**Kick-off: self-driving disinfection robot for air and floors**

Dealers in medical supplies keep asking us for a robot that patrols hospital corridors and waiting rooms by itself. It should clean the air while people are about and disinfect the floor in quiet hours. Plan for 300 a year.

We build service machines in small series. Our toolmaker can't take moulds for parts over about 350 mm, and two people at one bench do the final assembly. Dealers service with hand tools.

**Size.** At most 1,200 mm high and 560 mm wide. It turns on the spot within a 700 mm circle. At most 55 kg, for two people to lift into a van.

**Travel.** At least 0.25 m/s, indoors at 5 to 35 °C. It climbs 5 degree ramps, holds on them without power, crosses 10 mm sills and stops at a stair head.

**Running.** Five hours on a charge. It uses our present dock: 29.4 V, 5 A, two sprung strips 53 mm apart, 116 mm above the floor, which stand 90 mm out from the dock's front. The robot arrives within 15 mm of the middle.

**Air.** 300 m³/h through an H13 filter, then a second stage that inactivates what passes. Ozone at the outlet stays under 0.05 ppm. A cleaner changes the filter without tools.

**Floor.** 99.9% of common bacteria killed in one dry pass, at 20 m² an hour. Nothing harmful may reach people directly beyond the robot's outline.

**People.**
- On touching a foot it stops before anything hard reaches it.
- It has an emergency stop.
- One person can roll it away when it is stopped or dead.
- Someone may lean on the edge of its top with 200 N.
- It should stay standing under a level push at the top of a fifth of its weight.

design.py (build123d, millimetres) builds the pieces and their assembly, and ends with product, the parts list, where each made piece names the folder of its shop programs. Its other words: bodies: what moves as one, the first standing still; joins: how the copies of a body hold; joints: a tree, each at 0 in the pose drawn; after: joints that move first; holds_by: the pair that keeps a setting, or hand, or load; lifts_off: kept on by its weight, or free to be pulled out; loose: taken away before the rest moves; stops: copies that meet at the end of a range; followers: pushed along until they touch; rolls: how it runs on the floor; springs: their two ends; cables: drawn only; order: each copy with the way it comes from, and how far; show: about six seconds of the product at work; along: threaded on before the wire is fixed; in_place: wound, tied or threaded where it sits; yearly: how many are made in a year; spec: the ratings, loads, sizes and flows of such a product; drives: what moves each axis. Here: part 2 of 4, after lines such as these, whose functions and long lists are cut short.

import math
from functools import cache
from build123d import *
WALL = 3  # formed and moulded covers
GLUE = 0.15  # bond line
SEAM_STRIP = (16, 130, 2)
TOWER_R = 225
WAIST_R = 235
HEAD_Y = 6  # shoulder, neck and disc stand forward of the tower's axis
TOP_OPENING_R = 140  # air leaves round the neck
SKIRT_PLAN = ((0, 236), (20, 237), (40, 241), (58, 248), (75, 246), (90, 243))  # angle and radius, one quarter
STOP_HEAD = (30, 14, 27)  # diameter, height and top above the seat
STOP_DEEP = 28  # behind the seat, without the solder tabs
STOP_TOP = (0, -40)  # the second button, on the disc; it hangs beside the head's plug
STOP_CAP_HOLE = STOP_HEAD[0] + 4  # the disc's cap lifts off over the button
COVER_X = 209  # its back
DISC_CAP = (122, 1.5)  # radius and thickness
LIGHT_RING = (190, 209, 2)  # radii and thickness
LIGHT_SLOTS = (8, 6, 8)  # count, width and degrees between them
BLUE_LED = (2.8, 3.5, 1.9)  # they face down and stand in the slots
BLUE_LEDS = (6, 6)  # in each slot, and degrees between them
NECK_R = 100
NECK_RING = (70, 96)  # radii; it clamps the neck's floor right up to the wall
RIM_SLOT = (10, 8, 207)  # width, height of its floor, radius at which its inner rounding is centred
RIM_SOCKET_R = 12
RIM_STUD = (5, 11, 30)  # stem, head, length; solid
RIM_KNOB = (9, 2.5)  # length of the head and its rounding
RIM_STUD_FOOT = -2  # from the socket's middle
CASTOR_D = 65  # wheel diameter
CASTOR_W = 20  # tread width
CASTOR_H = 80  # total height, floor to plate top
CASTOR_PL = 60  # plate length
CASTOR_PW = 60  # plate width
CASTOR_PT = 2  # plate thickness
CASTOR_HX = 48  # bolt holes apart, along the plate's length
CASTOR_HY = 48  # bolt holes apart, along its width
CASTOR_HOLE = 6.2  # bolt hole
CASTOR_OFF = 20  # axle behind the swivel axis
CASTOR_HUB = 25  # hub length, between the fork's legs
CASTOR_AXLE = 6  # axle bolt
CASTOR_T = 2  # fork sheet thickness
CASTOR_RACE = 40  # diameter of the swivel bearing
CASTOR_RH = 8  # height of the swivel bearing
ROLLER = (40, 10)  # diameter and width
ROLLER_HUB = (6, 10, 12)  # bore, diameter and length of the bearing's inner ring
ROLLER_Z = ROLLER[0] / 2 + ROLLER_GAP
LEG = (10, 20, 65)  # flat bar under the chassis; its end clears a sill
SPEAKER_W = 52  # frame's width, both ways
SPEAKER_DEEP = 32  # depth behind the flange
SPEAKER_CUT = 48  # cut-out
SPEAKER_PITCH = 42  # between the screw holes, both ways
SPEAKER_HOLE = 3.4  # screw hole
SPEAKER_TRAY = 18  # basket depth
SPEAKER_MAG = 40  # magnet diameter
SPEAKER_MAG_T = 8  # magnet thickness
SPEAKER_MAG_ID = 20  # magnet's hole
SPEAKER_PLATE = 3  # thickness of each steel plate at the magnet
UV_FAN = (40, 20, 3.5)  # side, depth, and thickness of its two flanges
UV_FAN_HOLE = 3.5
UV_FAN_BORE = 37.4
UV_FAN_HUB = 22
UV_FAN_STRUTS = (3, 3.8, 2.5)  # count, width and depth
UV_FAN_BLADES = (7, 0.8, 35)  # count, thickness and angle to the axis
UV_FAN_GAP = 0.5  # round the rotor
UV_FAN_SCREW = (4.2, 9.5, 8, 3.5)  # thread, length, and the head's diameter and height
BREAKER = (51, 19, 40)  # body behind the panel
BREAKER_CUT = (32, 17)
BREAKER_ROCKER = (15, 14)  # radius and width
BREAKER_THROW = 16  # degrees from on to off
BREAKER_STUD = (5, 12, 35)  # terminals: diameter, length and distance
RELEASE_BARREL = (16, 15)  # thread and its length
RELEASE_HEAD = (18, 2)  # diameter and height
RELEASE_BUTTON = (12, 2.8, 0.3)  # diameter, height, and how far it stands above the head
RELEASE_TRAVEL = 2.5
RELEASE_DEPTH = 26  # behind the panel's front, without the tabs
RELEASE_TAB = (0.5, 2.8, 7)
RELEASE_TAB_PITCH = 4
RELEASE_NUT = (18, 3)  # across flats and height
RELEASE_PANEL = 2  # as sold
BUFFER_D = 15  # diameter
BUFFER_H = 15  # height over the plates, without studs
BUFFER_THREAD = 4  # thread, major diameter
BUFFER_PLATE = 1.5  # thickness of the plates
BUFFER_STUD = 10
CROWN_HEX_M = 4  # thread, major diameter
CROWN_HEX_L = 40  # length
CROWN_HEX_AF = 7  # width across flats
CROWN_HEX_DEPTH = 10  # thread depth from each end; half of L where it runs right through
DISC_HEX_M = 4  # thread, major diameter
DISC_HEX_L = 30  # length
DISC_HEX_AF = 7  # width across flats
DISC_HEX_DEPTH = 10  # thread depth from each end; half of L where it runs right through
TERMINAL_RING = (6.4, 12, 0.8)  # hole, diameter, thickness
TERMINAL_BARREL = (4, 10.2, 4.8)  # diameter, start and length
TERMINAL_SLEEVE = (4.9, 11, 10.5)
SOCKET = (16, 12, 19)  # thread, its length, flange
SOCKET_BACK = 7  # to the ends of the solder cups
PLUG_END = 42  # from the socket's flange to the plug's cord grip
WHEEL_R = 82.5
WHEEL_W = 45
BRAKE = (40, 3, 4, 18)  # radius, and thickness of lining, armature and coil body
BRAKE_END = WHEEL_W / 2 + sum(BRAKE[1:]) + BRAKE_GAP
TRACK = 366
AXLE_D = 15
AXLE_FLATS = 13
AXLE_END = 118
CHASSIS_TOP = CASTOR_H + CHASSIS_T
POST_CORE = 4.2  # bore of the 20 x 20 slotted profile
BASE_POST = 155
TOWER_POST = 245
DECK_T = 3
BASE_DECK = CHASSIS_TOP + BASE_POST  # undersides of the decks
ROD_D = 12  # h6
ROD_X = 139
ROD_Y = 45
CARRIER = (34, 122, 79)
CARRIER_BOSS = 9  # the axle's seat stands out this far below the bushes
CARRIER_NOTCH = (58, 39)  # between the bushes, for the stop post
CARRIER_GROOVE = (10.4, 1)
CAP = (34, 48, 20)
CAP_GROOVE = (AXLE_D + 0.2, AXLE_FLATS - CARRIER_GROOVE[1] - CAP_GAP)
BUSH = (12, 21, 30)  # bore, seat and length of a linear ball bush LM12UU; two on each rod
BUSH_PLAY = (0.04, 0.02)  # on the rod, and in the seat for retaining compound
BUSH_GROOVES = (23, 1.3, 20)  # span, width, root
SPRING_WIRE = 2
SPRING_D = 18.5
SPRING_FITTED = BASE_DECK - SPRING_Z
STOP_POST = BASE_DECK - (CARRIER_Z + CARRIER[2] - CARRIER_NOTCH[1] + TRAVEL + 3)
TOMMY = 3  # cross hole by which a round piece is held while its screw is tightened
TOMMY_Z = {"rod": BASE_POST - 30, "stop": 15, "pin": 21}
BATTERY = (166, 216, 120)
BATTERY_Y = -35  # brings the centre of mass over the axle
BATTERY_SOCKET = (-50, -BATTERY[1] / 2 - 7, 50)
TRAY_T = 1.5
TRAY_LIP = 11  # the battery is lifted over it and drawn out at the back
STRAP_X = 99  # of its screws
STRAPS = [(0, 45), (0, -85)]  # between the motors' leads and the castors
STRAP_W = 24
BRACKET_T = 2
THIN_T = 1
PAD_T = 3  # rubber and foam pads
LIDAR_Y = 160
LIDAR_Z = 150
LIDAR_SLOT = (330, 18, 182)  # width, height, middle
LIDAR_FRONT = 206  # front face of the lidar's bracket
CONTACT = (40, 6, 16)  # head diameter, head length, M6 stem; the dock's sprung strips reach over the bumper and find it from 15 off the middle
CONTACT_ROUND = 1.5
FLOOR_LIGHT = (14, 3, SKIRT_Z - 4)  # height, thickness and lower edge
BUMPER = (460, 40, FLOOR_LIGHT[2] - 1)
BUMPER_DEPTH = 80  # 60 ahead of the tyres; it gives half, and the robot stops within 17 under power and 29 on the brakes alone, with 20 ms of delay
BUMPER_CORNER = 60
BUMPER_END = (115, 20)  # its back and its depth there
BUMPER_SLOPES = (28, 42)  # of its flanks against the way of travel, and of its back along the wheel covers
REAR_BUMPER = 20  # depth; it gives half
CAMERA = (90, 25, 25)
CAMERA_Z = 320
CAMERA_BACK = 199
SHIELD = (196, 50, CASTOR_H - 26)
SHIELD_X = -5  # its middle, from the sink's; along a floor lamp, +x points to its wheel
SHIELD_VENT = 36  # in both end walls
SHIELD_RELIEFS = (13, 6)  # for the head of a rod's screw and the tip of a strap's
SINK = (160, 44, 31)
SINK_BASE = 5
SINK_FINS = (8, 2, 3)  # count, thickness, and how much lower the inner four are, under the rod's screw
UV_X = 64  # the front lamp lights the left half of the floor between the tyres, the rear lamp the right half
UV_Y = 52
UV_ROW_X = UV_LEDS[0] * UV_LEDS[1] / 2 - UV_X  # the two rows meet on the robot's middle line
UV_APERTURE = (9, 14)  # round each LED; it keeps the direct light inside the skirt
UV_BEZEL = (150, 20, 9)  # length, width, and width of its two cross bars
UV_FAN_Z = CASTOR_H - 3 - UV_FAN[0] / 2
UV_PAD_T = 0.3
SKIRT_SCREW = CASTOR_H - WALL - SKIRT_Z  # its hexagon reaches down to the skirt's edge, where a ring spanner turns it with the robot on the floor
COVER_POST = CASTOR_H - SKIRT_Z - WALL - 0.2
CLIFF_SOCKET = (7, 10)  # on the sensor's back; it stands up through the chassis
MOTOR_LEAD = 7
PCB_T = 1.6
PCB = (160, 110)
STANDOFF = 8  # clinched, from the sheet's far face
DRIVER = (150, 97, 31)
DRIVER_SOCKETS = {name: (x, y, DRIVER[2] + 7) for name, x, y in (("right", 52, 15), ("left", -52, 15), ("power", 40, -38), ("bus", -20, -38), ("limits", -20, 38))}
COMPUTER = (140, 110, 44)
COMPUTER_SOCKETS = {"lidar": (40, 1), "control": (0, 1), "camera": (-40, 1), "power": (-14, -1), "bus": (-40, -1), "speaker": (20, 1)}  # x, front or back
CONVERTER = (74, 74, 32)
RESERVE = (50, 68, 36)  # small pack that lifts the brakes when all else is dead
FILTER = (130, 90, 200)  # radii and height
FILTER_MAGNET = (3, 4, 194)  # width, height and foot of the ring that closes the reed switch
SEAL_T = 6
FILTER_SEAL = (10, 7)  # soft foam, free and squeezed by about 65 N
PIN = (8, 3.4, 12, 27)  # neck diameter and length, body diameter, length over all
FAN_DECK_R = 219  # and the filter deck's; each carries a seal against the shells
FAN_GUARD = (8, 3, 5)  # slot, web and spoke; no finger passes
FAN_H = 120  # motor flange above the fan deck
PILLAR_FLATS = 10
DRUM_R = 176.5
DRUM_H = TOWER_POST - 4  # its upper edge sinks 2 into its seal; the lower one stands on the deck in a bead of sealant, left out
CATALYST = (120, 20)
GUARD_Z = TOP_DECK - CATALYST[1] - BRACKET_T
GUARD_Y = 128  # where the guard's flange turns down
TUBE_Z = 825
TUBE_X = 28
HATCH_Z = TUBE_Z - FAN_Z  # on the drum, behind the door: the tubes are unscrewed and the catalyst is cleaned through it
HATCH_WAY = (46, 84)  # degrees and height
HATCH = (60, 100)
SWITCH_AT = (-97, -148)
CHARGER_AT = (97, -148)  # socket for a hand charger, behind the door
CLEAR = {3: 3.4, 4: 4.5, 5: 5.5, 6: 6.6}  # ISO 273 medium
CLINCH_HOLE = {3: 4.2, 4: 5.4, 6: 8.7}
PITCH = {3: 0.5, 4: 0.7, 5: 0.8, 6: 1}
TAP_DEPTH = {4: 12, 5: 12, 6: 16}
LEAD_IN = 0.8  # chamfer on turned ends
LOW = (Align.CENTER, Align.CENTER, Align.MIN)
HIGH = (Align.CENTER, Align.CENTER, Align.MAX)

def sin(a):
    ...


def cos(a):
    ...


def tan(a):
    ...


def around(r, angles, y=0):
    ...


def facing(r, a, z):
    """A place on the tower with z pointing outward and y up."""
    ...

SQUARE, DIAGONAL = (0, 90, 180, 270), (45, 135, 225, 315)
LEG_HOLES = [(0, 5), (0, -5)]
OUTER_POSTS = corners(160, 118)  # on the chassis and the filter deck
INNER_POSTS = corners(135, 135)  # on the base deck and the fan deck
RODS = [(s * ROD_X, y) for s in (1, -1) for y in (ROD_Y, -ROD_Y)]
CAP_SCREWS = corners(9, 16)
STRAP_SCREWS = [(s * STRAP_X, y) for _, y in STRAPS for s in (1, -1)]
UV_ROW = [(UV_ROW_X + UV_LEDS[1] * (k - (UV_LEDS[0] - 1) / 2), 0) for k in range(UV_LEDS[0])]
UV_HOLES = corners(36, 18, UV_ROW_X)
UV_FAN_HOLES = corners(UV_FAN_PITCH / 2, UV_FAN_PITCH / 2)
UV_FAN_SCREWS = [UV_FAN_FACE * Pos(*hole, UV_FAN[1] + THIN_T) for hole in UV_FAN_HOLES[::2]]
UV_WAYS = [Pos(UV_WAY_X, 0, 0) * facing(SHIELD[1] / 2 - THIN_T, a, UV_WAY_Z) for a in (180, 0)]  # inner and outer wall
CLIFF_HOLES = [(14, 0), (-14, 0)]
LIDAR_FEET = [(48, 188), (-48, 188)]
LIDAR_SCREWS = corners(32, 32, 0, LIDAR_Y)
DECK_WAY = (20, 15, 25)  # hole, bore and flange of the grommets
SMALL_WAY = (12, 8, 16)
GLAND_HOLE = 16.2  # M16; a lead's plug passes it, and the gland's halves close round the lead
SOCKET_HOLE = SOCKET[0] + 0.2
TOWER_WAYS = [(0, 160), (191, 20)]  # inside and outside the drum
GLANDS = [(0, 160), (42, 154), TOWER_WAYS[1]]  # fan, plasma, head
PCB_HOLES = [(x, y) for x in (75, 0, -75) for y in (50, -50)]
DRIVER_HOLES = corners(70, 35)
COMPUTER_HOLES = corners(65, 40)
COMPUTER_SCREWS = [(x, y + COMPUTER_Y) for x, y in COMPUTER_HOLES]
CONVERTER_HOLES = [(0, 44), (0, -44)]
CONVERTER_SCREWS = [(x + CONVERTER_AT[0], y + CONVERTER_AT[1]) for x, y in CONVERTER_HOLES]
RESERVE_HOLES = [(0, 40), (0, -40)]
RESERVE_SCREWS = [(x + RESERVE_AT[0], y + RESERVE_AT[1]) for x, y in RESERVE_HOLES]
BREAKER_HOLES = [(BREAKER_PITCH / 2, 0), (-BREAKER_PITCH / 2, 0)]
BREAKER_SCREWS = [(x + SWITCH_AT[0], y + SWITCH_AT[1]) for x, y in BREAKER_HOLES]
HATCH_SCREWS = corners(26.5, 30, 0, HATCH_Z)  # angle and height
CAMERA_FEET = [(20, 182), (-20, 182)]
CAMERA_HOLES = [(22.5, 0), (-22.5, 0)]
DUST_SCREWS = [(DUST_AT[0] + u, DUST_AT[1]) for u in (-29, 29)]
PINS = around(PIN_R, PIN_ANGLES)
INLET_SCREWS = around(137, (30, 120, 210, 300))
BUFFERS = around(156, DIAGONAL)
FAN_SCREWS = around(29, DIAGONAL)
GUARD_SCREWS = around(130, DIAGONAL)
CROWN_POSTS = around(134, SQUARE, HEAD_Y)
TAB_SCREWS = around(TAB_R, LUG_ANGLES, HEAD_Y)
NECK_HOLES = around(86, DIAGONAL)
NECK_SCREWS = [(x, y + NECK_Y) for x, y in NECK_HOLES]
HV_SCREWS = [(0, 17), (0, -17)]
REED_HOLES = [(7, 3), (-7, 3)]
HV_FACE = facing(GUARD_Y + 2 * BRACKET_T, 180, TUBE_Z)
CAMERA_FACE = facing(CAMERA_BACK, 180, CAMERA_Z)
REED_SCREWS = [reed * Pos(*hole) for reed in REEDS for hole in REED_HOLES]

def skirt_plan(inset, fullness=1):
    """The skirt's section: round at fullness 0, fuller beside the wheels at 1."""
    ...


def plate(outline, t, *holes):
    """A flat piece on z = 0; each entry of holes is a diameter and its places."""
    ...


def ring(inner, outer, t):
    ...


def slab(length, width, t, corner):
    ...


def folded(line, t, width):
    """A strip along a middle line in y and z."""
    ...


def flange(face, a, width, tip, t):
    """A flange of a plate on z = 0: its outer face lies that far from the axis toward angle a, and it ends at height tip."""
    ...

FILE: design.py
def make_filter_deck():
    with BuildSketch() as outline:
        Circle(FAN_DECK_R)
        with Locations((0, -FAN_DECK_R)):
            RectangleRounded(32, 32, 6, mode=Mode.SUBTRACT)  # clears the stop button's recess
        with Locations(SWITCH_AT):
            RectangleRounded(*BREAKER_CUT, 1, mode=Mode.SUBTRACT)
    return plate(outline.sketch, DECK_T, (CLEAR[6], OUTER_POSTS + INNER_POSTS), (DECK_WAY[0], TOWER_WAYS), (CLEAR[4], PINS), (CLEAR[3], BREAKER_SCREWS),
                 (CLINCH_HOLE[3], COMPUTER_SCREWS + DUST_SCREWS + RESERVE_SCREWS), (CLINCH_HOLE[4], CONVERTER_SCREWS), (SOCKET_HOLE, [CHARGER_AT]))


def make_fan_deck():
    slot, web, spoke = FAN_GUARD
    with BuildSketch() as outline:
        Circle(FAN_DECK_R)
        for r in range(FILTER[1] - slot // 2, 2 * slot, -slot - web):
            spare = math.degrees(math.asin((slot + spoke) / 2 / r))
            for a in SQUARE:
                SlotArc(CenterArc((0, 0), r, a + spare, 90 - 2 * spare), slot, mode=Mode.SUBTRACT)
    return plate(outline.sketch, DECK_T, (CLEAR[6], OUTER_POSTS + INNER_POSTS), (GLAND_HOLE, GLANDS), (CLEAR[4], BUFFERS), (CLINCH_HOLE[4], INLET_SCREWS),
                 (CLINCH_HOLE[3], [(p.position.X, p.position.Y) for p in REED_SCREWS]))


def make_top_deck():
    with BuildSketch() as outline:  # treated air passes its edge on the way to the grilles
        Circle(DRUM_R + 4)
        with Locations(*INNER_POSTS, TOWER_WAYS[1]):
            Circle(19)
        Circle(CATALYST[0] - 10, mode=Mode.SUBTRACT)
    return plate(outline.sketch, DECK_T, (CLEAR[6], INNER_POSTS), (DECK_WAY[0], TOWER_WAYS[1:]), (CLEAR[4], CROWN_POSTS), (CLINCH_HOLE[4], GUARD_SCREWS))


def make_crown_plate():
    with BuildSketch() as outline:
        with Locations((0, HEAD_Y)):
            Circle(TOP_OPENING_R + 25)
            with PolarLocations(NECK_R + 11, 72):
                SlotOverall(16, 5, mode=Mode.SUBTRACT)
    return plate(outline.sketch, DECK_T, (CLEAR[4], CROWN_POSTS), (CLINCH_HOLE[4], TAB_SCREWS + NECK_SCREWS), (SOCKET_HOLE, [(0, HEAD_Y)]))


def make_neck_ring():
    with BuildSketch() as outline:
        Circle(NECK_RING[1])
        Circle(NECK_RING[0], mode=Mode.SUBTRACT)
    return plate(outline.sketch, DECK_T, (CLEAR[4], NECK_HOLES))


def drum_patch(inner, outer, degrees, height):
    """A part of a tube, centred on the hatch."""
    with BuildPart() as patch:
        with BuildSketch(Plane.XZ.rotated((0, 0, -90 - degrees / 2))):
            with Locations(((inner + outer) / 2, HATCH_Z)):
                Rectangle(outer - inner, height)
        revolve(axis=Axis.Z, revolution_arc=degrees)
    return patch.part


def make_drum():
    with BuildPart() as drum:  # the fan's pressure chamber
        with BuildSketch(Plane.XZ):
            with Locations((DRUM_R - THIN_T / 2, DRUM_H / 2)):
                Rectangle(THIN_T, DRUM_H)
        revolve(axis=Axis.Z)
        add(drum_patch(DRUM_R - 2 * THIN_T, DRUM_R + THIN_T, *HATCH_WAY), mode=Mode.SUBTRACT)
        with Locations(*[facing(DRUM_R, a, z) for a, z in HATCH_SCREWS]):
            Hole(CLINCH_HOLE[4] / 2, 2 * THIN_T)
    return drum.part


def make_drum_hatch():
    with BuildPart() as hatch:
        add(drum_patch(DRUM_R, DRUM_R + THIN_T, *HATCH))
        with Locations(*[facing(DRUM_R, a, z) for a, z in HATCH_SCREWS]):
            Hole(CLEAR[4] / 2, 2 * THIN_T)
    return hatch.part


def make_fan_spider():
    with BuildSketch() as outline:
        Circle(48)
        for end in BUFFERS[:2]:
            SlotCenterPoint((0, 0), end, 26)
    return plate(outline.sketch, DECK_T, (CLEAR[4], BUFFERS + FAN_SCREWS), (20, [(0, 0)]))


def make_catalyst_guard():
    with BuildSketch() as windows:
        Circle(CATALYST[0] - 10)
        with PolarLocations(0, 2, 45, 180):
            Rectangle(2 * CATALYST[0], 10, mode=Mode.SUBTRACT)
    with BuildSketch() as outline:
        Circle(CATALYST[0] + 20)
        split(bisect_by=Plane.XZ.offset(4 - GUARD_Y))
        add(windows.sketch, mode=Mode.SUBTRACT)
    with BuildPart() as guard:
        add(plate(outline.sketch, BRACKET_T, (CLEAR[4], GUARD_SCREWS)))
        add(flange(GUARD_Y + 2 * BRACKET_T, 180, 104, TUBE_Z - 28 - GUARD_Z, BRACKET_T))
        with Locations(Pos(0, 0, -GUARD_Z) * HV_FACE):
            with Locations(*HV_SCREWS):
                Hole(CLEAR[4] / 2, 2 * BRACKET_T)
            with GridLocations(2 * TUBE_X, 0, 2, 1):
                Hole(12, 2 * BRACKET_T)
    return guard.part


def make_battery_tray():
    with BuildSketch() as outline:
        Rectangle(BATTERY[0] + 4, BATTERY[1] - 6)
        with Locations(*[(x, y - BATTERY_Y) for x, y in STRAPS]):
            RectangleRounded(2 * STRAP_X + 18, STRAP_W, 3)
    with BuildPart() as tray:
        add(plate(outline.sketch, TRAY_T, (CLEAR[4], [(x, y - BATTERY_Y) for x, y in STRAP_SCREWS])))
        add([flange(BATTERY[1] / 2 + 0.5 + TRAY_T, a, 140, TRAY_LIP, TRAY_T) for a in (0, 180)])
    return tray.part


def make_battery_strap():
    """It spans along y; the pad under it is squeezed from 3 to 2."""
    leg, toe, low = BATTERY[0] / 2 + 0.5 + TRAY_T / 2, STRAP_X + 9, TRAY_T / 2
    top = BATTERY[2] + 2 + low
    with BuildPart() as strap:
        add(folded([(-toe, low), (-leg, low), (-leg, top), (leg, top), (leg, low), (toe, low)], TRAY_T, STRAP_W))
        with GridLocations(0, 2 * STRAP_X, 1, 2):
            Hole(CLEAR[4] / 2)
    return strap.part


def make_battery_pad():
    return slab(BATTERY[0] - 16, STRAP_W - 2, PAD_T, 3)


def make_lidar_bracket():
    t = BRACKET_T
    front, foot, top = LIDAR_FRONT - t / 2, CHASSIS_TOP + t / 2, LIDAR_Z - t / 2
    with BuildPart() as bracket:
        add(folded([(LIDAR_FEET[0][1] - 9, foot), (front, foot), (front, top), (LIDAR_Y - 41, top)], t, 2 * LIDAR_FEET[0][0] + 16))
        with Locations((0, LIDAR_Y, LIDAR_Z - 16)):
            with GridLocations(144, 0, 2, 1):
                Box(60, 120, 20, align=LOW, mode=Mode.SUBTRACT)  # the screwdriver passes here
        with Locations(*[(x, y, foot) for x, y in LIDAR_FEET]):
            Hole(CLEAR[4] / 2, t)
        with Locations(*[(x, y, top) for x, y in LIDAR_SCREWS]):
            Hole(CLINCH_HOLE[3] / 2, t)
    return bracket.part


def make_camera_bracket():
    t = BRACKET_T
    foot, back = BASE_DECK + DECK_T + t / 2, CAMERA_BACK - t / 2
    with BuildPart() as bracket:
        add(folded([(CAMERA_FEET[0][1] - 10, foot), (back, foot), (back, CAMERA_Z + CAMERA[1] / 2)], t, 62))
        with Locations(*[(x, y, foot) for x, y in CAMERA_FEET]):
            Hole(CLEAR[4] / 2, t)
        with Locations(*[CAMERA_FACE * Pos(*p) for p in CAMERA_HOLES]):
            Hole(CLEAR[3] / 2, 2 * t)
    return bracket.part


def make_uv_shield():
    length, width, depth = SHIELD
    reliefs = [[(x - UV_X, UV_Y - y)] for x, y in (RODS[0], STRAP_SCREWS[0])]
    vents = [Pos(SHIELD_X, 0, 0) * facing(length / 2, a, UV_FAN_Z) for a in (90, -90)]
    with BuildSketch() as outline:
        with Locations((SHIELD_X, 0)):
            Rectangle(length - 6, width - 6)
    with BuildPart() as shield:
        add(plate(outline.sketch, THIN_T, *zip(SHIELD_RELIEFS, reliefs)))
        with Locations((SHIELD_X, 0)):
            add([flange(width / 2, a, length - 6, THIN_T - depth, THIN_T) for a in (0, 180)])
            add([flange(length / 2, a, width - 6, THIN_T - low, THIN_T) for a, low in ((90, LEG[2]), (-90, depth))])  # toward the wheel as low as the rollers' legs
        with Locations(*UV_HOLES):
            Hole(CLEAR[3] / 2)
        for d, places in ((SMALL_WAY[0], UV_WAYS), (SHIELD_VENT, vents), (CLEAR[4], UV_FAN_SCREWS)):
            with Locations(*[Pos(0, 0, THIN_T - CASTOR_H) * place for place in places]):
                Hole(d / 2, 2 * THIN_T)
    return shield.part


def make_uv_bezel():
    length, width, bar = UV_BEZEL
    with BuildSketch() as outline:
        with Locations((UV_ROW_X, 0)):
            Rectangle(length, width)
        with Locations(*[(x, 0) for x, _ in UV_HOLES[:2]]):
            Rectangle(bar, SINK[1] + 2)
        fillet(outline.vertices(), 1.5)
        with Locations(*UV_ROW):
            RectangleRounded(*UV_APERTURE, 1.5, mode=Mode.SUBTRACT)
    return plate(outline.sketch, DECK_T, (CLEAR[3], UV_HOLES))


def make_uv_pad():
    with BuildSketch() as outline:  # leads the board's heat to the sink and insulates its copper
        RectangleRounded(*SINK[:2], 3)
    return plate(outline.sketch, UV_PAD_T, (CLEAR[3], UV_HOLES))


def make_door_strike():
    return ring(0, 6, THIN_T)


def make_seam_strip():
    return slab(*SEAM_STRIP, 3)  # keeps the two shells flush


def make_light_ring():
    return ring(*LIGHT_RING)


def make_disc_cap():
    with BuildSketch() as outline:
        Circle(DISC_CAP[0])
    return plate(outline.sketch, DISC_CAP[1], (STOP_CAP_HOLE, [STOP_TOP]))


def make_filter_seal():
    return ring(FILTER[1] + 8, FILTER[0] - 8, FILTER_SEAL[0])


def make_deck_seal():
    return ring(FAN_DECK_R - 5, TOWER_R - WALL + 1.5, SEAL_T)  # one parts the intake room from the treated air, the other from the base


def make_drum_seal():
    return ring(DRUM_R - 7, DRUM_R + 1.5, SEAL_T)


def make_rebound_ring():
    return ring(ROD_D / 2 - 0.5, 15, PAD_T)  # stretched onto the rod


# ======== Sawn, turned and milled pieces
def tapped(d, depth):
    """A blind tapped hole from z = 0 down, drilled four pitches deeper."""
    core, floor = (d - PITCH[d]) / 2, -depth - 4 * PITCH[d]
    with BuildPart() as hole:
        with BuildSketch(Plane.XZ):
            Polygon((0, 0), (0, floor - core * tan(31)), (core, floor), (core, -depth), (d / 2, -depth), (d / 2, 0), align=None)
        revolve(axis=Axis.Z)
    return hole.part


def post_section():
    """Slot 6 profile, 20 x 20."""
    half = [(9.2, -10), (3, -10), (3, -8.2), (5.4, -8.2), (5.4, -6.8), (2.8, -4.2)]
    side = [(-x, y) for x, y in half] + half[::-1]
    return [(round(x * cos(a) - y * sin(a), 3), round(x * sin(a) + y * cos(a), 3)) for a in SQUARE for x, y in side]


def post(length):
    with BuildPart() as bar:
        with BuildSketch():
            Polygon(*post_section(), align=None)
            Circle(POST_CORE / 2, mode=Mode.SUBTRACT)
        extrude(amount=length)
        with Locations(Rot(180, 0, 0), Pos(0, 0, length)):
            add(tapped(6, TAP_DEPTH[6]), mode=Mode.SUBTRACT)
    return bar.part


def make_base_post():
    return post(BASE_POST)


def make_tower_post():
    return post(TOWER_POST)


def sink_section():
    """The shield's roof closes the gaps to ducts; the screws pass between the outer fins."""
    (_, width, height), (count, fin, lower) = SINK, SINK_FINS
    fins = [(width / 2 - k * (width - fin) / (count - 1), height - lower * (1 < k < count - 2)) for k in range(count)]
    comb = [p for y, top in fins for p in ((y, SINK_BASE), (y, top), (y - fin, top), (y - fin, SINK_BASE))]
    return [(-width / 2, 0), (width / 2, 0), *comb[1:-1]]


def make_uv_heat_sink():
    with BuildPart() as sink:
        with BuildSketch(Plane.YZ):
            Polygon(*sink_section(), align=None)
        extrude(amount=SINK[0] / 2, both=True)
        with Locations(*UV_HOLES):
            Hole(CLEAR[3] / 2)
    return sink.part


def make_roller_leg():
    with BuildPart() as leg:
        Box(*LEG, align=HIGH)
        with Locations(*LEG_HOLES):
            add(tapped(4, TAP_DEPTH[4]), mode=Mode.SUBTRACT)
        with Locations(Location((0, 0, ROLLER_Z - CASTOR_H), (0, 90, 0))):
            Hole(ROLLER_HUB[0] / 2)  # tapped for the axle
    return leg.part


def tommy_hole(name):
    return Solid.make_cylinder(TOMMY / 2, 40, Plane((-20, 0, TOMMY_Z[name]), z_dir=(1, 0, 0)))


def pillar(d, length, thread, name, ends=2):
    with BuildPart() as bar:
        Cylinder(d / 2, length, align=LOW)
        chamfer(bar.edges().filter_by(GeomType.CIRCLE), LEAD_IN)
        with Locations(*[Pos(0, 0, length), Rot(180, 0, 0)][:ends]):
            add(tapped(thread, TAP_DEPTH[thread]), mode=Mode.SUBTRACT)
        add(tommy_hole(name), mode=Mode.SUBTRACT)
    return bar.part


def hex_pillar(flats, length, thread):
    with BuildPart() as bar:
        Cylinder(flats / 2 + 1, length, align=LOW)
        chamfer(bar.edges().filter_by(GeomType.CIRCLE), 1 + LEAD_IN)
        with BuildSketch():
            RegularPolygon(flats / 2, 6, major_radius=False)
        extrude(amount=length, mode=Mode.INTERSECT)
        with Locations(Pos(0, 0, length), Rot(180, 0, 0)):
            add(tapped(thread, TAP_DEPTH[thread]), mode=Mode.SUBTRACT)
    return bar.part


def make_guide_rod():
    return pillar(ROD_D, BASE_POST, 6, "rod")


def make_stop_post():
    return pillar(ROD_D, STOP_POST, 6, "stop", ends=1)


def make_fan_pillar():
    return hex_pillar(PILLAR_FLATS, FAN_H - BUFFER_H, 4)


def make_cover_post():
    return hex_pillar(PILLAR_FLATS, COVER_POST, 4)


def make_guide_pin():
    neck, step, body, length = PIN
    with BuildPart() as pin:
        Cylinder(neck / 2, step, align=LOW)
        with Locations((0, 0, step)):
            Cylinder(body / 2, length - step, align=LOW)
        chamfer([pin.edges().filter_by(GeomType.CIRCLE).sort_by(Axis.Z)[k] for k in (0, -1)], LEAD_IN)
        add(tapped(4, TAP_DEPTH[4]), rotation=(180, 0, 0), mode=Mode.SUBTRACT)
        add(tommy_hole("pin"), mode=Mode.SUBTRACT)
    return pin.part


def make_charging_contact():
    head, length, stem = CONTACT
    with BuildPart() as contact:
        Cylinder(head / 2, length, align=LOW)
        fillet(contact.edges().sort_by(Axis.Z)[-1], CONTACT_ROUND)
        Cylinder(3, stem, align=HIGH)
        chamfer(contact.edges().sort_by(Axis.Z)[0], LEAD_IN)
    return contact.part


def make_rim_socket():
    with BuildPart() as socket:
        Cylinder(RIM_SOCKET_R, RIM_SLOT[0] - 2 * GLUE)
        chamfer(socket.edges().filter_by(GeomType.CIRCLE), LEAD_IN)
        with Locations(Location((RIM_STUD_FOOT, 0, 0), (0, 90, 0))):
            Cylinder(RIM_STUD[0] / 2, 2 * RIM_SOCKET_R, align=LOW, mode=Mode.SUBTRACT)
    return socket.part


def make_rim_stud():
    stem, head, length = RIM_STUD
    with BuildPart() as stud:
        with Locations((0, 0, length)):
            Cylinder(head / 2, RIM_KNOB[0], align=HIGH)
        fillet(stud.edges().filter_by(GeomType.CIRCLE), RIM_KNOB[1])
        Cylinder(stem / 2 - 0.05, length - 1, align=LOW)
        chamfer(stud.edges().sort_by(Axis.Z)[0], LEAD_IN)
    return stud.part


def carrier_outline():
    with BuildSketch() as outline:
        RectangleRounded(*CARRIER[:2], 12)
    return outline.sketch


def cap_outline():
    with BuildSketch() as outline:
        RectangleRounded(*CAP[:2], 4)
    return outline.sketch


def make_wheel_carrier():
    with BuildPart() as carrier:
        extrude(carrier_outline(), amount=CARRIER[2])
        with GridLocations(0, CAP[1] + CARRIER[1] / 2, 1, 2):
            Box(2 * CARRIER[0], CARRIER[1] / 2, CARRIER_BOSS, align=LOW, mode=Mode.SUBTRACT)
        with Locations((0, 0, CARRIER[2])):
            Box(2 * CARRIER[0], *CARRIER_NOTCH, align=HIGH, mode=Mode.SUBTRACT)
        with GridLocations(0, 2 * ROD_Y, 1, 2):
            Hole(BUSH[1] / 2)  # H7
        chamfer(carrier.edges().filter_by(GeomType.CIRCLE).filter_by(lambda e: e.is_closed), 0.5)
        Box(2 * CARRIER[0], *CARRIER_GROOVE, align=LOW, mode=Mode.SUBTRACT)  # seat of the axle's upper flat
        with Locations(*CAP_SCREWS):
            add(tapped(5, TAP_DEPTH[5]), rotation=(180, 0, 0), mode=Mode.SUBTRACT)
    return carrier.part


def make_axle_cap():
    with BuildPart() as cap:
        extrude(cap_outline(), amount=CAP[2])
        with Locations((0, 0, CAP[2])):
            Box(2 * CAP[0], *CAP_GROOVE, align=HIGH, mode=Mode.SUBTRACT)
        with Locations(*CAP_SCREWS):
            Hole(CLEAR[5] / 2)
    return cap.part


def board(size, holes):
    with BuildSketch() as outline:
        RectangleRounded(*size, 3)
    return plate(outline.sketch, PCB_T, (3.2, holes))


def make_power_board():
    return board(PCB, PCB_HOLES)


def make_control_board():
    return board(PCB, PCB_HOLES)


def make_uv_board():
    return board(SINK[:2], UV_HOLES)


def make_spring():
    return ring(SPRING_D / 2 - SPRING_WIRE, SPRING_D / 2, SPRING_FITTED)


@cache
def screw(d, length, head, height, key, crown):
    with BuildPart() as bolt:
        Cylinder(head / 2, height, align=LOW)
        fillet(bolt.edges().sort_by(Axis.Z)[-1], crown)
        Cylinder(d / 2, length, align=HIGH)
        with BuildSketch(Plane.XY.offset(height)):
            RegularPolygon(key / 2, 6, major_radius=False)
        extrude(amount=-0.55 * height, mode=Mode.SUBTRACT)
    return bolt.part


def button_screw(d, length):
    """ISO 7380"""
    head, height, key = {3: (5.7, 1.65, 2), 4: (7.6, 2.2, 2.5), 6: (10.5, 3.3, 4)}[d]
    return screw(d, length, head, height, key, 0.8 * height)


def cap_screw(d, length):
    """ISO 4762"""
    head, key = {3: (5.5, 2.5), 4: (7, 3), 5: (8.5, 4)}[d]
    return screw(d, length, head, d, key, 0.1 * d)


@cache
def clinch_nut(d):
    body, height = {3: (6.3, 1.5), 4: (7.9, 2), 6: (11, 4)}[d]
    with BuildPart() as nut:
        Cylinder(body / 2, height, align=LOW)
        Cylinder(CLINCH_HOLE[d] / 2, 0.9, align=HIGH)
        Hole(d / 2)
    return nut.part


@cache
def hexagon(d, flats, length):
    with BuildPart() as nut:
        with BuildSketch():
            RegularPolygon(flats / 2, 6, major_radius=False)
            Circle(d / 2, mode=Mode.SUBTRACT)
        extrude(amount=length)
    return nut.part


def turned(*section):
    with BuildPart() as piece:
        with BuildSketch(Plane.XZ):
            Polygon(*section, align=None)
        revolve(axis=Axis.Z)
    return piece.part


def grommet(hole, bore, rim, t):
    """Pushed in from above; the lower lip is a cone."""
    r = hole / 2
    return turned((bore / 2, -2.5), (r - 0.5, -2.5), (r + 0.8, 0), (r, 0), (r, t), (rim / 2, t), (rim / 2, t + 2), (bore / 2, t + 2))


def make_gland():
    with BuildPart() as gland:
        add(turned((3.5, -13), (8, -13), (8, 5.5), (10, 5.5), (10, 18), (8, 22), (3.5, 22)))
        add(hexagon(8, 20, 4))
    return gland.part


def make_cover_socket():
    d, length, rim = SOCKET
    with BuildPart() as socket:
        add(turned((0, -SOCKET_BACK), (5, -SOCKET_BACK), (5, -2), (rim / 2, -2), (rim / 2, 0), (d / 2, 0), (d / 2, length), (6.5, length), (6.5, 3), (0, 3)))
        with Locations((6.3, 0, 3)):
            Box(1.6, 1.6, length - 3, align=LOW)  # key
    return socket.part


def make_cover_plug():
    d, length, _ = SOCKET
    with BuildPart() as plug:
        add(turned((0, 3.5), (6.4, 3.5), (6.4, length), (d / 2, length), (d / 2, length - 5), (9.3, length - 5), (9.3, 16), (7.5, 16), (7.5, 32), (5.5, 35), (5.5, PLUG_END), (0, PLUG_END)))
        with Locations((6.3, 0, 3)):
            Box(2, 2, length - 3, align=LOW, mode=Mode.SUBTRACT)
    return plug.part


def make_skirt_screw():
    with BuildPart() as bolt:
        with BuildSketch():
            RegularPolygon(3.5, 6, major_radius=False)
        extrude(amount=SKIRT_SCREW)
        Cylinder(2, 8, align=HIGH)
    return bolt.part


def make_ring_terminal():
    (hole, d, t), (barrel, start, length) = TERMINAL_RING, TERMINAL_BARREL
    with BuildPart() as terminal:
        with BuildSketch():
            Circle(d / 2)
            Rectangle(start + 0.6, 0.85 * barrel, align=(Align.MIN, Align.CENTER))
            Circle(hole / 2, mode=Mode.SUBTRACT)
        extrude(amount=t)
        with Locations(Location((start, 0, barrel / 2), (0, 90, 90))):
            add(ring(barrel / 2 - t, barrel / 2, length))
    return terminal.part


def make_terminal_sleeve():
    (d, start, length), barrel = TERMINAL_SLEEVE, TERMINAL_BARREL[0]
    with BuildPart() as sleeve:
        with Locations(Location((start, 0, barrel / 2), (0, 90, 0))):
            add(ring(barrel / 2 + 0.03, d / 2, length))
    return sleeve.part


def make_cable_tie():
    """Round a stop post on the axis and the motor's lead beside it."""
    with BuildPart() as tie:
        for strap, mode in ((1.2, Mode.ADD), (0, Mode.SUBTRACT)):
            with BuildSketch():
                with Locations((-MOTOR_LEAD / 2, 0)):
                    SlotOverall(ROD_D + MOTOR_LEAD + 2 * strap, ROD_D + 2 * strap)
            extrude(amount=1.8, both=True, mode=mode)
        with Locations((ROD_D / 2 + 2.5, 0, 0)):
            Box(4.5, 6, 6)
    return tie.part


def make_standoff():
    return ring(1.5, CLINCH_HOLE[3] / 2, STANDOFF)


def make_bush():
    (bore, seat, length), (span, width, root) = BUSH, BUSH_GROOVES
    with BuildPart() as bush:
        Cylinder((seat - BUSH_PLAY[1]) / 2, length, align=HIGH)
        chamfer(bush.edges().filter_by(GeomType.CIRCLE), 0.4)
        with Locations((0, 0, -(length + span) / 2), (0, 0, (span - length) / 2 - width)):
            add(ring(root / 2, seat, width), mode=Mode.SUBTRACT)
        Hole((bore + BUSH_PLAY[0]) / 2)
    return bush.part

# The hub motor lies along z, with the tyre's middle at 0 and the axle toward -z.
def make_hub_axle():
    end, shoulder = AXLE_END - TRACK / 2, ROD_X + CARRIER[0] / 2 - TRACK / 2
    with BuildPart() as axle:
        add(turned((4, end), (AXLE_D / 2, end), (AXLE_D / 2, shoulder), (8.5, shoulder), (8.5, BRAKE_END), (0, BRAKE_END), (0, -8), (4, -8)))
        with Locations((0, 0, shoulder)):
            with GridLocations(0, AXLE_FLATS + 4, 1, 2):
                Box(AXLE_D, 4, 50, align=HIGH, mode=Mode.SUBTRACT)
    return axle.part


def make_hub_stator():
    with BuildPart() as stator:
        add(turned((8.5, -12.5), (11, -12.5), (11, -3), (33, -3), (33, -9), (40, -9), (40, 8), (33, 8), (33, 1), (11, 1), (11, 9), (8.5, 9)))
        with Locations((0, 0, -0.5)):
            with PolarLocations(46.5, 27):
                Box(15, 8, 19.8)  # wound teeth
            with PolarLocations(55, 27):
                Box(3, 10.5, 17)
    return stator.part


def make_hub_sensor_board():
    return turned((24, -12), (53, -12), (53, -10.4), (24, -10.4))


def make_hub_bearing_inner():
    """6003, with its balls."""
    with BuildPart() as race:
        add(ring(8.5, 11, 10))
        with Locations((0, 0, 5)):
            with PolarLocations(13, 10):
                Sphere(2.4)
    return race.part


def make_hub_bearing_outer():
    with BuildPart() as race:
        add(ring(15, 17.5, 10))
        with Locations((0, 0, 5)):
            Torus(13, 2.45, mode=Mode.SUBTRACT)
        with Locations((0, 0, 0.3), (0, 0, 8.9)):
            add(ring(11.1, 15.5, 0.8))  # seals
    return race.part


def make_hub_magnets():
    with BuildPart() as magnets:
        add(turned((57.3, -9), (60.5, -9), (60.5, 8), (57.3, 8)))
        with PolarLocations(57.5, 30):
            Box(4, 1, 20, mode=Mode.SUBTRACT)
    return magnets.part


def make_hub_shell():
    return turned((9, 19.5), (15, 19.5), (15, 19), (17.5, 19), (17.5, 10), (22, 10), (22, 19), (60.5, 19), (60.5, -19), (66, -19), (66, WHEEL_W / 2), (9, WHEEL_W / 2))


def make_hub_brake():
    """Keyed on the axle. Without current, springs press the armature on the lining of the hub's shell."""
    r, lining, armature, coil = BRAKE
    with BuildPart() as brake:
        with Locations((0, 0, BRAKE_END - coil)):
            add(ring(8.5, r, coil))
        with Locations((0, 0, WHEEL_W / 2 + lining)):
            add(ring(14, r, armature))
            with PolarLocations(r - 5, 3):
                Cylinder(3, armature + 1, align=LOW)  # sleeves that guide it
    return brake.part


def make_hub_cover():
    return turned((17.5, -WHEEL_W / 2), (66, -WHEEL_W / 2), (66, -19), (60.5, -19), (60.5, -16), (57, -16), (57, -19), (22, -19), (22, -12.5), (17.5, -12.5))


def make_tyre():
    with BuildPart() as tyre:
        Cylinder(WHEEL_R, WHEEL_W)
        fillet(tyre.edges().filter_by(GeomType.CIRCLE), 8)
        Hole(66)
        with Locations((0, 0, -7), (0, 0, 7)):
            Torus(WHEEL_R, 1.5, mode=Mode.SUBTRACT)
    return tyre.part


def make_castor_plate():
    with BuildPart() as plate:
        with Locations((0, 0, -CASTOR_PT / 2)):
            Box(CASTOR_PL, CASTOR_PW, CASTOR_PT)
        fillet(plate.edges().filter_by(Axis.Z), 2.5 * CASTOR_PT)
        with GridLocations(CASTOR_HX, CASTOR_HY, 2, 2):
            Hole(CASTOR_HOLE / 2)
        with Locations((0, 0, -CASTOR_PT)):  # upper ball race
            Cone(0.36 * CASTOR_RACE, 0.46 * CASTOR_RACE, 0.45 * CASTOR_RH, rotation=(180, 0, 0), align=(Align.CENTER, Align.CENTER, Align.MIN))
        floor = CASTOR_PT + CASTOR_RH + CASTOR_T
        with Locations((0, 0, -floor / 2 - 0.2)):  # king pin, riveted under the fork
            Cylinder(CASTOR_AXLE / 2 + 1, floor + 0.4 - CASTOR_PT)
        with Locations((0, 0, -floor - 0.2)):
            Cone(0.8 * CASTOR_AXLE + 1, 0.6 * CASTOR_AXLE, 0.3 * CASTOR_AXLE, rotation=(180, 0, 0), align=(Align.CENTER, Align.CENTER, Align.MIN))
        Cylinder(0.8 * CASTOR_AXLE, CASTOR_PT, mode=Mode.SUBTRACT)  # the pin's head lies sunk in the plate
    return plate.part


def make_castor_fork():
    top, axle = -CASTOR_PT - CASTOR_RH, CASTOR_D / 2 - CASTOR_H
    with BuildPart() as fork:
        with BuildSketch(Plane.YZ):  # bent sheet: a crown and two legs
            with Locations((0, top - CASTOR_H)):
                RectangleRounded(CASTOR_HUB + 2 * CASTOR_T, 2 * CASTOR_H, 2.5 * CASTOR_T)
                RectangleRounded(CASTOR_HUB, 2 * CASTOR_H - 2 * CASTOR_T, 1.5 * CASTOR_T, mode=Mode.SUBTRACT)
        extrude(amount=2 * CASTOR_D, both=True)
        with BuildSketch(Plane.XZ):  # outline from the side
            with Locations((-CASTOR_OFF, axle)):
                Circle(1.3 * CASTOR_AXLE)
            with Locations((0, top - CASTOR_RH / 2)):
                Rectangle(CASTOR_RACE, CASTOR_RH)
            make_hull()
        extrude(amount=CASTOR_D, both=True, mode=Mode.INTERSECT)
        with Locations((0, 0, top)):  # lower ball race
            Cone(CASTOR_RACE / 2, 0.46 * CASTOR_RACE, 0.5 * CASTOR_RH, align=(Align.CENTER, Align.CENTER, Align.MIN))
        with Locations((0, 0, top)):
            Cylinder(CASTOR_AXLE / 2 + 1.1, 3 * CASTOR_RH, mode=Mode.SUBTRACT)
        with Locations(Location((-CASTOR_OFF, 0, axle), (90, 0, 0))):
            Cylinder(CASTOR_AXLE / 2, CASTOR_HUB + 2 * CASTOR_T + 1.6 * CASTOR_AXLE)
        for side in (-1, 1):  # bolt head and nut
            with BuildSketch(Plane((-CASTOR_OFF, side * (CASTOR_HUB / 2 + CASTOR_T), axle), (1, 0, 0), (0, side, 0))):
                RegularPolygon(0.8 * CASTOR_AXLE, 6, major_radius=False)
            extrude(amount=0.65 * CASTOR_AXLE)
    return fork.part


def make_castor_wheel():
    with BuildPart() as wheel:
        with Locations(Location((-CASTOR_OFF, 0, CASTOR_D / 2 - CASTOR_H), (90, 0, 0))):
            Cylinder(CASTOR_D / 2, CASTOR_W)
        fillet(wheel.edges().filter_by(GeomType.CIRCLE), 0.16 * CASTOR_W)
        for side in (-1, 1):
            with Locations(Location((-CASTOR_OFF, side * CASTOR_W / 2, CASTOR_D / 2 - CASTOR_H), (90, 0, 0))):
                Cylinder(0.38 * CASTOR_D, 0.06 * CASTOR_W, mode=Mode.SUBTRACT)  # the rim lies in from the tread
                Cylinder(0.33 * CASTOR_D, 0.6 * CASTOR_W, mode=Mode.SUBTRACT)
        with Locations(Location((-CASTOR_OFF, 0, CASTOR_D / 2 - CASTOR_H), (90, 0, 0))):
            Cylinder(0.9 * CASTOR_AXLE + 2, CASTOR_HUB - 0.4)
            Cylinder(CASTOR_AXLE / 2 + 0.1, 2 * CASTOR_HUB, mode=Mode.SUBTRACT)
    return wheel.part


def make_roller_hub():
    bore, d, length = ROLLER_HUB
    with BuildPart() as race:
        Cylinder(d / 2, length)
        Torus(d / 2 + 1, 1.5)  # the balls
        Hole(bore / 2)
    return race.part


def make_roller_wheel():
    with BuildPart() as wheel:
        Cylinder(ROLLER[0] / 2, ROLLER[1])
        fillet(wheel.edges().filter_by(GeomType.CIRCLE), 2)
        Hole(ROLLER_HUB[1] / 2 + 0.1)
        Torus(ROLLER_HUB[1] / 2 + 1, 1.6, mode=Mode.SUBTRACT)
    return wheel.part


def make_speaker_frame():
    a, b = SPEAKER_CUT / 2 - 1.5, min(SPEAKER_MAG / 2 + 3, SPEAKER_CUT / 2 - 2)
    with BuildPart() as frame:
        with BuildSketch(Plane.XZ):  # 0.8 mm sheet, pressed to a bowl
            with BuildLine():
                Polyline((0, -SPEAKER_TRAY), (b, -SPEAKER_TRAY), (a + 0.9, 0), (a + 0.9, 0.8), (a, 0.8), (b - 0.9, -SPEAKER_TRAY + 0.8), (0, -SPEAKER_TRAY + 0.8), close=True)
            make_face()
        revolve(axis=Axis.Z)
        with PolarLocations((a + b) / 2, 4):
            with Locations((0, 0, -SPEAKER_TRAY * 0.48)):
                Box(12, SPEAKER_CUT * 0.42, SPEAKER_TRAY * 0.5, mode=Mode.SUBTRACT)  # windows behind the cone
        with BuildSketch():
            with BuildSketch(mode=Mode.PRIVATE) as rounds:
                Circle(SPEAKER_W / 2)
                with GridLocations(SPEAKER_PITCH, SPEAKER_PITCH, 2, 2):
                    Circle(SPEAKER_HOLE)
            make_hull(rounds.sketch.edges())
            Circle(a, mode=Mode.SUBTRACT)
            with GridLocations(SPEAKER_PITCH, SPEAKER_PITCH, 2, 2):
                Circle(SPEAKER_HOLE / 2, mode=Mode.SUBTRACT)
        extrude(amount=0.8)
        with Locations((0, 0, -SPEAKER_TRAY), (0, 0, -SPEAKER_TRAY - SPEAKER_PLATE - SPEAKER_MAG_T)):
            Cylinder(SPEAKER_MAG / 2 - 1, SPEAKER_PLATE, align=(Align.CENTER, Align.CENTER, Align.MAX))
        with Locations((0, 0, -SPEAKER_TRAY)):
            Cylinder(SPEAKER_MAG_ID / 2 - 2, SPEAKER_DEEP - SPEAKER_TRAY, align=(Align.CENTER, Align.CENTER, Align.MAX))  # the pole
    return frame.part


def make_speaker_magnet():
    with BuildPart() as magnet:
        with Locations((0, 0, -SPEAKER_TRAY - SPEAKER_PLATE)):
            Cylinder(SPEAKER_MAG / 2, SPEAKER_MAG_T, align=(Align.CENTER, Align.CENTER, Align.MAX))
            Cylinder(SPEAKER_MAG_ID / 2, SPEAKER_MAG_T, align=(Align.CENTER, Align.CENTER, Align.MAX), mode=Mode.SUBTRACT)
        chamfer(magnet.edges().filter_by(GeomType.CIRCLE), 0.5)
    return magnet.part


def make_speaker_cone():
    a, c, low, roll = SPEAKER_CUT / 2 - 1.5, SPEAKER_MAG_ID / 2 - 1.4, -SPEAKER_TRAY + 2.5, 0.08 * SPEAKER_W
    with BuildPart() as cone:
        with BuildSketch(Plane.XZ):  # edge, half-round roll, cone and dust cap: one curve drawn twice, 0.4 mm apart
            with BuildLine():
                for z in (0.8, 1.2):
                    Line((a + 1.5, z), (a - 0.5, z))
                    ThreePointArc((a - 0.5, z), (a - 0.5 - roll / 2, z + 0.35 * roll), (a - 0.5 - roll, z))
                    Line((a - 0.5 - roll, z), (c, low + z))
                    ThreePointArc((c, low + z), (c / 2, low + z + 0.26 * c), (0, low + z + 0.35 * c))
                Line((a + 1.5, 0.8), (a + 1.5, 1.2))
                Line((0, low + 0.35 * c + 0.8), (0, low + 0.35 * c + 1.2))
            make_face()
        revolve(axis=Axis.Z)
        with BuildSketch(Plane.XY.offset(0.8)):  # the card ring that holds the edge down
            Circle(SPEAKER_W / 2 - 0.5)
            Circle(a + 0.5, mode=Mode.SUBTRACT)
            with GridLocations(SPEAKER_PITCH, SPEAKER_PITCH, 2, 2):
                Circle(SPEAKER_HOLE, mode=Mode.SUBTRACT)
        extrude(amount=1.2)
    return cone.part


def make_speaker_terminals():
    inner = SPEAKER_MAG / 2 - 0.9
    long = min(SPEAKER_CUT / 2 - 0.8, SPEAKER_MAG / 2 + 8) - inner  # so that the tags pass the cut-out
    with BuildPart() as terminals:
        with Locations((0, -inner, -SPEAKER_TRAY)):
            Box(10, 2.8, 1, align=(Align.CENTER, Align.MAX, Align.MAX))  # fibre board under the bowl's floor
        with Locations((-3, -inner, -SPEAKER_TRAY - 1), (3, -inner, -SPEAKER_TRAY - 1)):
            Box(2.4, long, 0.5, align=(Align.CENTER, Align.MAX, Align.MAX))
    return terminals.part


# The axial fan stands on its outlet face and blows toward -z.
def make_uv_fan_frame():
    (side, depth, t), (count, width, strut) = UV_FAN, UV_FAN_STRUTS
    with BuildPart() as frame:
        with BuildSketch(Plane.XY, Plane.XY.offset(depth - t)):
            RectangleRounded(side, side, 3)
        extrude(amount=t)
        Cylinder(side / 2 - 0.2, depth, align=LOW)
        Hole(UV_FAN_BORE / 2)
        Cylinder(UV_FAN_HUB / 2, strut, align=LOW)
        with PolarLocations(UV_FAN_BORE / 4, count, -90):
            Box(UV_FAN_BORE / 2 + 1, width, strut, align=LOW)
        with Locations(*UV_FAN_HOLES):
            Hole(UV_FAN_HOLE / 2)
    return frame.part


def make_uv_fan_rotor():
    count, t, angle = UV_FAN_BLADES
    low, high = UV_FAN_STRUTS[2] + UV_FAN_GAP, UV_FAN[1] - UV_FAN_GAP
    with BuildPart() as rotor:
        with Locations((0, 0, (low + high) / 2)):
            with PolarLocations((UV_FAN_HUB + UV_FAN_BORE) / 4 - 1, count):
                Box((UV_FAN_BORE - UV_FAN_HUB) / 2 + 2, t, high - low, rotation=(-angle, 0, 0))  # flat blades
            Cylinder(UV_FAN_BORE / 2 - UV_FAN_GAP, high - low, mode=Mode.INTERSECT)
            Cylinder(UV_FAN_HUB / 2, high - low)
    return rotor.part


def make_uv_fan_screw():
    d, length, head, height = UV_FAN_SCREW
    with BuildPart() as bolt:
        add(turned((0, -length), (0.1 * d, -length), (d / 2, 0.8 * d - length), (d / 2, 0), (head / 2, 0), (head / 2, height), (0, height)))
        fillet(bolt.edges().sort_by(Axis.Z)[-1], 0.4 * height)
        with Locations((0, 0, height)):
            with PolarLocations(0, 2, 0, 180):
                Box(d, 1, height, mode=Mode.SUBTRACT)  # cross recess
    return bolt.part


def make_release_body():
    (barrel, length), (head, height), (button, thick, proud) = RELEASE_BARREL, RELEASE_HEAD, RELEASE_BUTTON
    with BuildPart() as body:
        Cylinder(head / 2, height, align=LOW)
        chamfer(body.edges().sort_by(Axis.Z)[-1], 0.8)
        Cylinder(barrel / 2, length, align=HIGH)
        Cylinder(barrel / 2 - 1, RELEASE_DEPTH, align=HIGH)  # switch block
        with Locations((0, 0, -RELEASE_DEPTH)):
            with GridLocations(RELEASE_TAB_PITCH, 0, 3, 1):
                Box(*RELEASE_TAB, align=HIGH)
        with Locations((0, 0, height + proud)):
            Hole(button / 2 + 0.1, thick + RELEASE_TRAVEL + 0.1)
    return body.part


def make_release_button():
    d, thick, proud = RELEASE_BUTTON
    with BuildPart() as button:
        with Locations((0, 0, RELEASE_HEAD[1] + proud)):
            Cylinder(d / 2, thick, align=HIGH)
        fillet(button.edges().sort_by(Axis.Z)[-1], 0.25)
    return button.part


def make_release_nut():
    flats, height = RELEASE_NUT
    with BuildPart() as nut:
        with BuildSketch(Plane.XY.offset(-RELEASE_PANEL)):
            RegularPolygon(flats / 2, 6, major_radius=False)
            Circle(RELEASE_BARREL[0] / 2 + 0.04, mode=Mode.SUBTRACT)
        extrude(amount=-height)
    return nut.part


def make_breaker_body():
    (r, width), (stud, length, apart) = BREAKER_ROCKER, BREAKER_STUD
    with BuildPart() as body:
        Box(*BREAKER, align=HIGH)
        Cylinder(r + 0.1, width + 0.2, rotation=(90, 0, 0), mode=Mode.SUBTRACT)
        with Locations(*BREAKER_HOLES):
            Hole(1.5, 6)
        with Locations((apart / 2, 0, -BREAKER[2]), (-apart / 2, 0, -BREAKER[2])):
            Cylinder(stud / 2, length, align=HIGH)
    return body.part


def make_breaker_rocker():
    r, width = BREAKER_ROCKER
    with BuildPart() as rocker:
        with BuildSketch(Plane.XZ):
            Circle(r)
            Polygon((-r, -r), (r, -r), (r, 5), (0, 5), (-r, 5 + r * tan(BREAKER_THROW)), align=None, mode=Mode.INTERSECT)
        extrude(amount=width / 2, both=True)
    return rocker.part


def make_converter():
    length, width, height = CONVERTER
    with BuildPart() as converter:
        add(slab(20, width + 28, 3, 4))
        add(slab(length, width, height, 3))
        with Locations((0, 0, height)):
            with GridLocations(8, 0, 8, 1):
                Box(5, width, 8, align=HIGH, mode=Mode.SUBTRACT)
        with Locations(*CONVERTER_HOLES):
            Hole(CLEAR[4] / 2)
    return converter.part


def make_buffer_plate():
    with BuildPart() as plate:
        Cylinder(BUFFER_D / 2 - 0.3, BUFFER_PLATE, align=LOW)
        Cylinder(BUFFER_THREAD / 2, BUFFER_STUD, align=HIGH)
        chamfer(plate.faces().sort_by(Axis.Z)[0].edges(), 0.5)
    return plate.part


def make_lock_nut():
    """ISO 10511 M4"""
    with BuildPart() as nut:
        add(hexagon(4, 7, 3.2))
        add(ring(2, 3.2, 5))
    return nut.part


def make_crown_hex_standoff():
    up = (Align.CENTER, Align.CENTER, Align.MIN)
    with BuildPart() as standoff:
        Cylinder(0.59 * CROWN_HEX_AF, CROWN_HEX_L, align=up)
        chamfer(standoff.edges().filter_by(GeomType.CIRCLE), 0.08 * CROWN_HEX_AF)  # turned ends, which cut the hexagon's corners
        with BuildSketch():
            RegularPolygon(CROWN_HEX_AF / 2, 6, major_radius=False, rotation=30)
        extrude(amount=CROWN_HEX_L, mode=Mode.INTERSECT)
        with Locations((0, 0, 0), (0, 0, CROWN_HEX_L - CROWN_HEX_DEPTH)):
            Cylinder(CROWN_HEX_M / 2, CROWN_HEX_DEPTH, align=up, mode=Mode.SUBTRACT)  # threads, at their major diameter
    return standoff.part


def make_disc_hex_standoff():
    up = (Align.CENTER, Align.CENTER, Align.MIN)
    with BuildPart() as standoff:
        Cylinder(0.59 * DISC_HEX_AF, DISC_HEX_L, align=up)
        chamfer(standoff.edges().filter_by(GeomType.CIRCLE), 0.08 * DISC_HEX_AF)  # turned ends, which cut the hexagon's corners
        with BuildSketch():
            RegularPolygon(DISC_HEX_AF / 2, 6, major_radius=False, rotation=30)
        extrude(amount=DISC_HEX_L, mode=Mode.INTERSECT)
        with Locations((0, 0, 0), (0, 0, DISC_HEX_L - DISC_HEX_DEPTH)):
            Cylinder(DISC_HEX_M / 2, DISC_HEX_DEPTH, align=up, mode=Mode.SUBTRACT)  # threads, at their major diameter
    return standoff.part


def make_battery():
    with BuildPart() as pack:
        Box(*BATTERY, align=LOW)
        fillet(pack.edges(), 4)
        with Locations(BATTERY_SOCKET):
            Box(18, 8, 10, align=(Align.CENTER, Align.MIN, Align.CENTER))  # XT60
    return pack.part


def make_reserve_battery():
    with BuildPart() as pack:
        add(slab(16, RESERVE[1] + 24, 2, 4))
        add(slab(*RESERVE, 4))
        with Locations(*RESERVE_HOLES):
            Hole(CLEAR[3] / 2)
    return pack.part


def make_motor_driver():
    length, width, height = DRIVER
    with BuildPart() as driver:
        add(slab(length, width, 3, 3))
        add(slab(length - 22, width, height, 2))
        with Locations(*DRIVER_HOLES):
            Hole(CLEAR[4] / 2)
        with Locations(*DRIVER_SOCKETS.values()):
            Box(16, 12, 8, align=HIGH)
    return driver.part


def make_computer():
    length, width, height = COMPUTER
    with BuildPart() as computer:
        Box(length, width, 2, align=HIGH)
        Box(length - 22, width, height, align=HIGH)
        with Locations((0, 0, -height)):
            with GridLocations(8, 0, 14, 1):
                Box(5, width, 8, align=LOW, mode=Mode.SUBTRACT)
        with Locations(*COMPUTER_HOLES):
            Hole(CLEAR[3] / 2)
        with Locations(*[(x, side * width / 2, -height / 2) for x, side in COMPUTER_SOCKETS.values()]):
            Box(14, 10, 8)
    return computer.part


def make_lidar_base():
    with BuildPart() as base:
        add(slab(76, 76, 3, 6))
        Cylinder(38, 20, align=LOW)
        Cylinder(6, 32, align=LOW)
        with Locations(*[(x, y - LIDAR_Y) for x, y in LIDAR_SCREWS]):
            Hole(CLEAR[3] / 2)
    return base.part


def make_lidar_rotor():
    with BuildPart() as rotor:
        add(turned((6.05, 20.2), (36, 20.2), (36, 39), (33, 42), (0, 42), (0, 32.05), (6.05, 32.05)))
        with Locations(*[facing(36, a, LIDAR_SLOT[2] - LIDAR_Z) for a in (160, 200)]):
            Hole(5, 3)
    return rotor.part


def make_depth_camera():
    with BuildPart() as camera:
        with BuildSketch():
            SlotOverall(*CAMERA[:2])
        extrude(amount=CAMERA[2])
        with Locations(*CAMERA_HOLES):
            Hole(1.5, 5)
        with Locations(*[(x, 0, CAMERA[2]) for x in (-30, -8, 14, 32)]):
            Hole(4, 1)
    return camera.part


def make_sonar():
    return turned((0, -17), (9.45, -17), (9.45, 0), (11, 0), (11, 1.2), (10, 2), (0, 2))


def make_cliff_sensor():
    with BuildPart() as sensor:
        add(slab(36, 10, 2, 3))
        Box(18, 12, 12, align=LOW)
        Cylinder(CLIFF_SOCKET[0] / 2, CLIFF_SOCKET[1], align=HIGH)
        with Locations(*CLIFF_HOLES):
            Hole(CLEAR[3] / 2)
        with Locations((4, 0, 12), (-4, 0, 12)):
            Hole(2.5, 1)
    return sensor.part


def make_dust_sensor():
    with BuildPart() as sensor:
        add(slab(66, 12, 2, 3))
        add(slab(50, 38, 21, 2))
        with GridLocations(58, 0, 2, 1):
            Hole(CLEAR[3] / 2)
        with Locations((10, 0, 21)):
            Hole(9, 2)
    return sensor.part


def make_reed_switch():
    with BuildPart() as switch:
        add(slab(23, 14, 6, 1))
        with Locations(*REED_HOLES):
            Hole(CLEAR[3] / 2)
    return switch.part


def make_stop_body():
    return turned((0, -9.5), (8, -9.5), (8, 0), (10, 0), (10, 5), (6.7, 5), (6.7, 0), (0, 0))


def make_stop_nut():
    with BuildPart() as nut:
        with Locations((0, 0, -6)):  # as sold, set for a panel of 2
            add(ring(8, 10, 4))
        with PolarLocations(10, 12):
            Hole(1)
    return nut.part


def make_stop_contacts():
    with BuildPart() as contacts:
        with Locations((0, 0, -15.5)):
            add(slab(20, 20, 6, 2))
        with Locations((0, 0, -STOP_DEEP)):
            with GridLocations(8.8, 0, 2, 1):
                Box(8.5, 17.8, STOP_DEEP - 15.5, align=LOW)
            with GridLocations(8.8, 13.3, 2, 2):
                Box(2.8, 0.5, 6, align=HIGH)
    return contacts.part


def make_stop_head():
    d, height, top = STOP_HEAD
    with BuildPart() as head:
        add(turned((0, 4), (6.6, 4), (6.6, top - height), (d / 2, top - height), (d / 2, top), (0, top)))
        fillet(head.edges().sort_by(Axis.Z)[-1], height / 2)
        with BuildSketch(Plane.XY.offset(top)):  # arrows that show the way to release it
            for a in (0, 120, 240):
                SlotArc(CenterArc((0, 0), 6, a, 70), 1.2)
        extrude(amount=-0.7, mode=Mode.SUBTRACT)
    return head.part


def make_floor_light():
    height, t, _ = FLOOR_LIGHT
    with BuildPart() as band:
        with BuildSketch():
            add(skirt_plan(WALL + GLUE))
            add(skirt_plan(WALL + t), mode=Mode.SUBTRACT)
            Rectangle(2 * COVER_X - 12, 2 * WAIST_R, align=(Align.CENTER, Align.MIN), mode=Mode.INTERSECT)
        extrude(amount=height)
    return band.part


def make_bumper():
    (width, height, _), (back, depth), (flank, rake) = BUMPER, BUMPER_END, BUMPER_SLOPES
    half = [(width / 2 - 40, back + 40 * tan(rake)), (width / 2, back), (width / 2, back + depth), (width / 2 - 200 * tan(flank), back + depth + 200)]
    with BuildPart() as bumper:
        with BuildSketch() as plan:
            Polygon(*half, *[(-x, y) for x, y in reversed(half)], align=None)
            Circle(SKIRT_PLAN[0][1] + BUMPER_DEPTH, mode=Mode.INTERSECT)
            fillet(plan.vertices().group_by(Axis.Y)[-1], BUMPER_CORNER)
        extrude(amount=height)
        fillet(bumper.edges(), 2)
        extrude(skirt_plan(-GLUE), amount=2 * height, both=True, mode=Mode.SUBTRACT)
    return bumper.part


def make_rear_bumper():
    with BuildPart() as bumper:
        with BuildSketch():
            add(skirt_plan(-REAR_BUMPER))
            add(skirt_plan(-GLUE), mode=Mode.SUBTRACT)
            Rectangle(2 * COVER_X - 12, 2 * WAIST_R, align=(Align.CENTER, Align.MAX), mode=Mode.INTERSECT)
        extrude(amount=BUMPER[1])
    return bumper.part


def make_blue_led_ring():
    slots, (count, step) = LIGHT_SLOTS[0], BLUE_LEDS
    with BuildPart() as light:
        add(ring(LIGHT_RING[0] + 2, LIGHT_RING[1] - 2, 1.5))
        for k in range(count):
            with PolarLocations(sum(LIGHT_RING[:2]) / 2, slots, 180 / slots + step * (k - (count - 1) / 2)):
                Box(*BLUE_LED, align=HIGH)
    return light.part


def make_filter_cartridge():
    outer, inner, height = FILTER
    with BuildPart() as pack:
        with BuildSketch():
            Polygon(*[around(outer - (14 if k % 2 else 3), [3 * k])[0] for k in range(120)], align=None)  # pleats
            Circle(inner + 10, mode=Mode.SUBTRACT)
        extrude(amount=height)
        Cylinder(outer, 10, align=LOW)  # the lower cap is closed
        with Locations((0, 0, height - 10)):
            add(ring(inner, outer, 10))
        with Locations((0, 0, FILTER_MAGNET[2])):
            add(make_filter_magnet(), mode=Mode.SUBTRACT)
    return pack.part


def make_filter_magnet():
    return ring(FILTER[0] - FILTER_MAGNET[0], FILTER[0], FILTER_MAGNET[1])
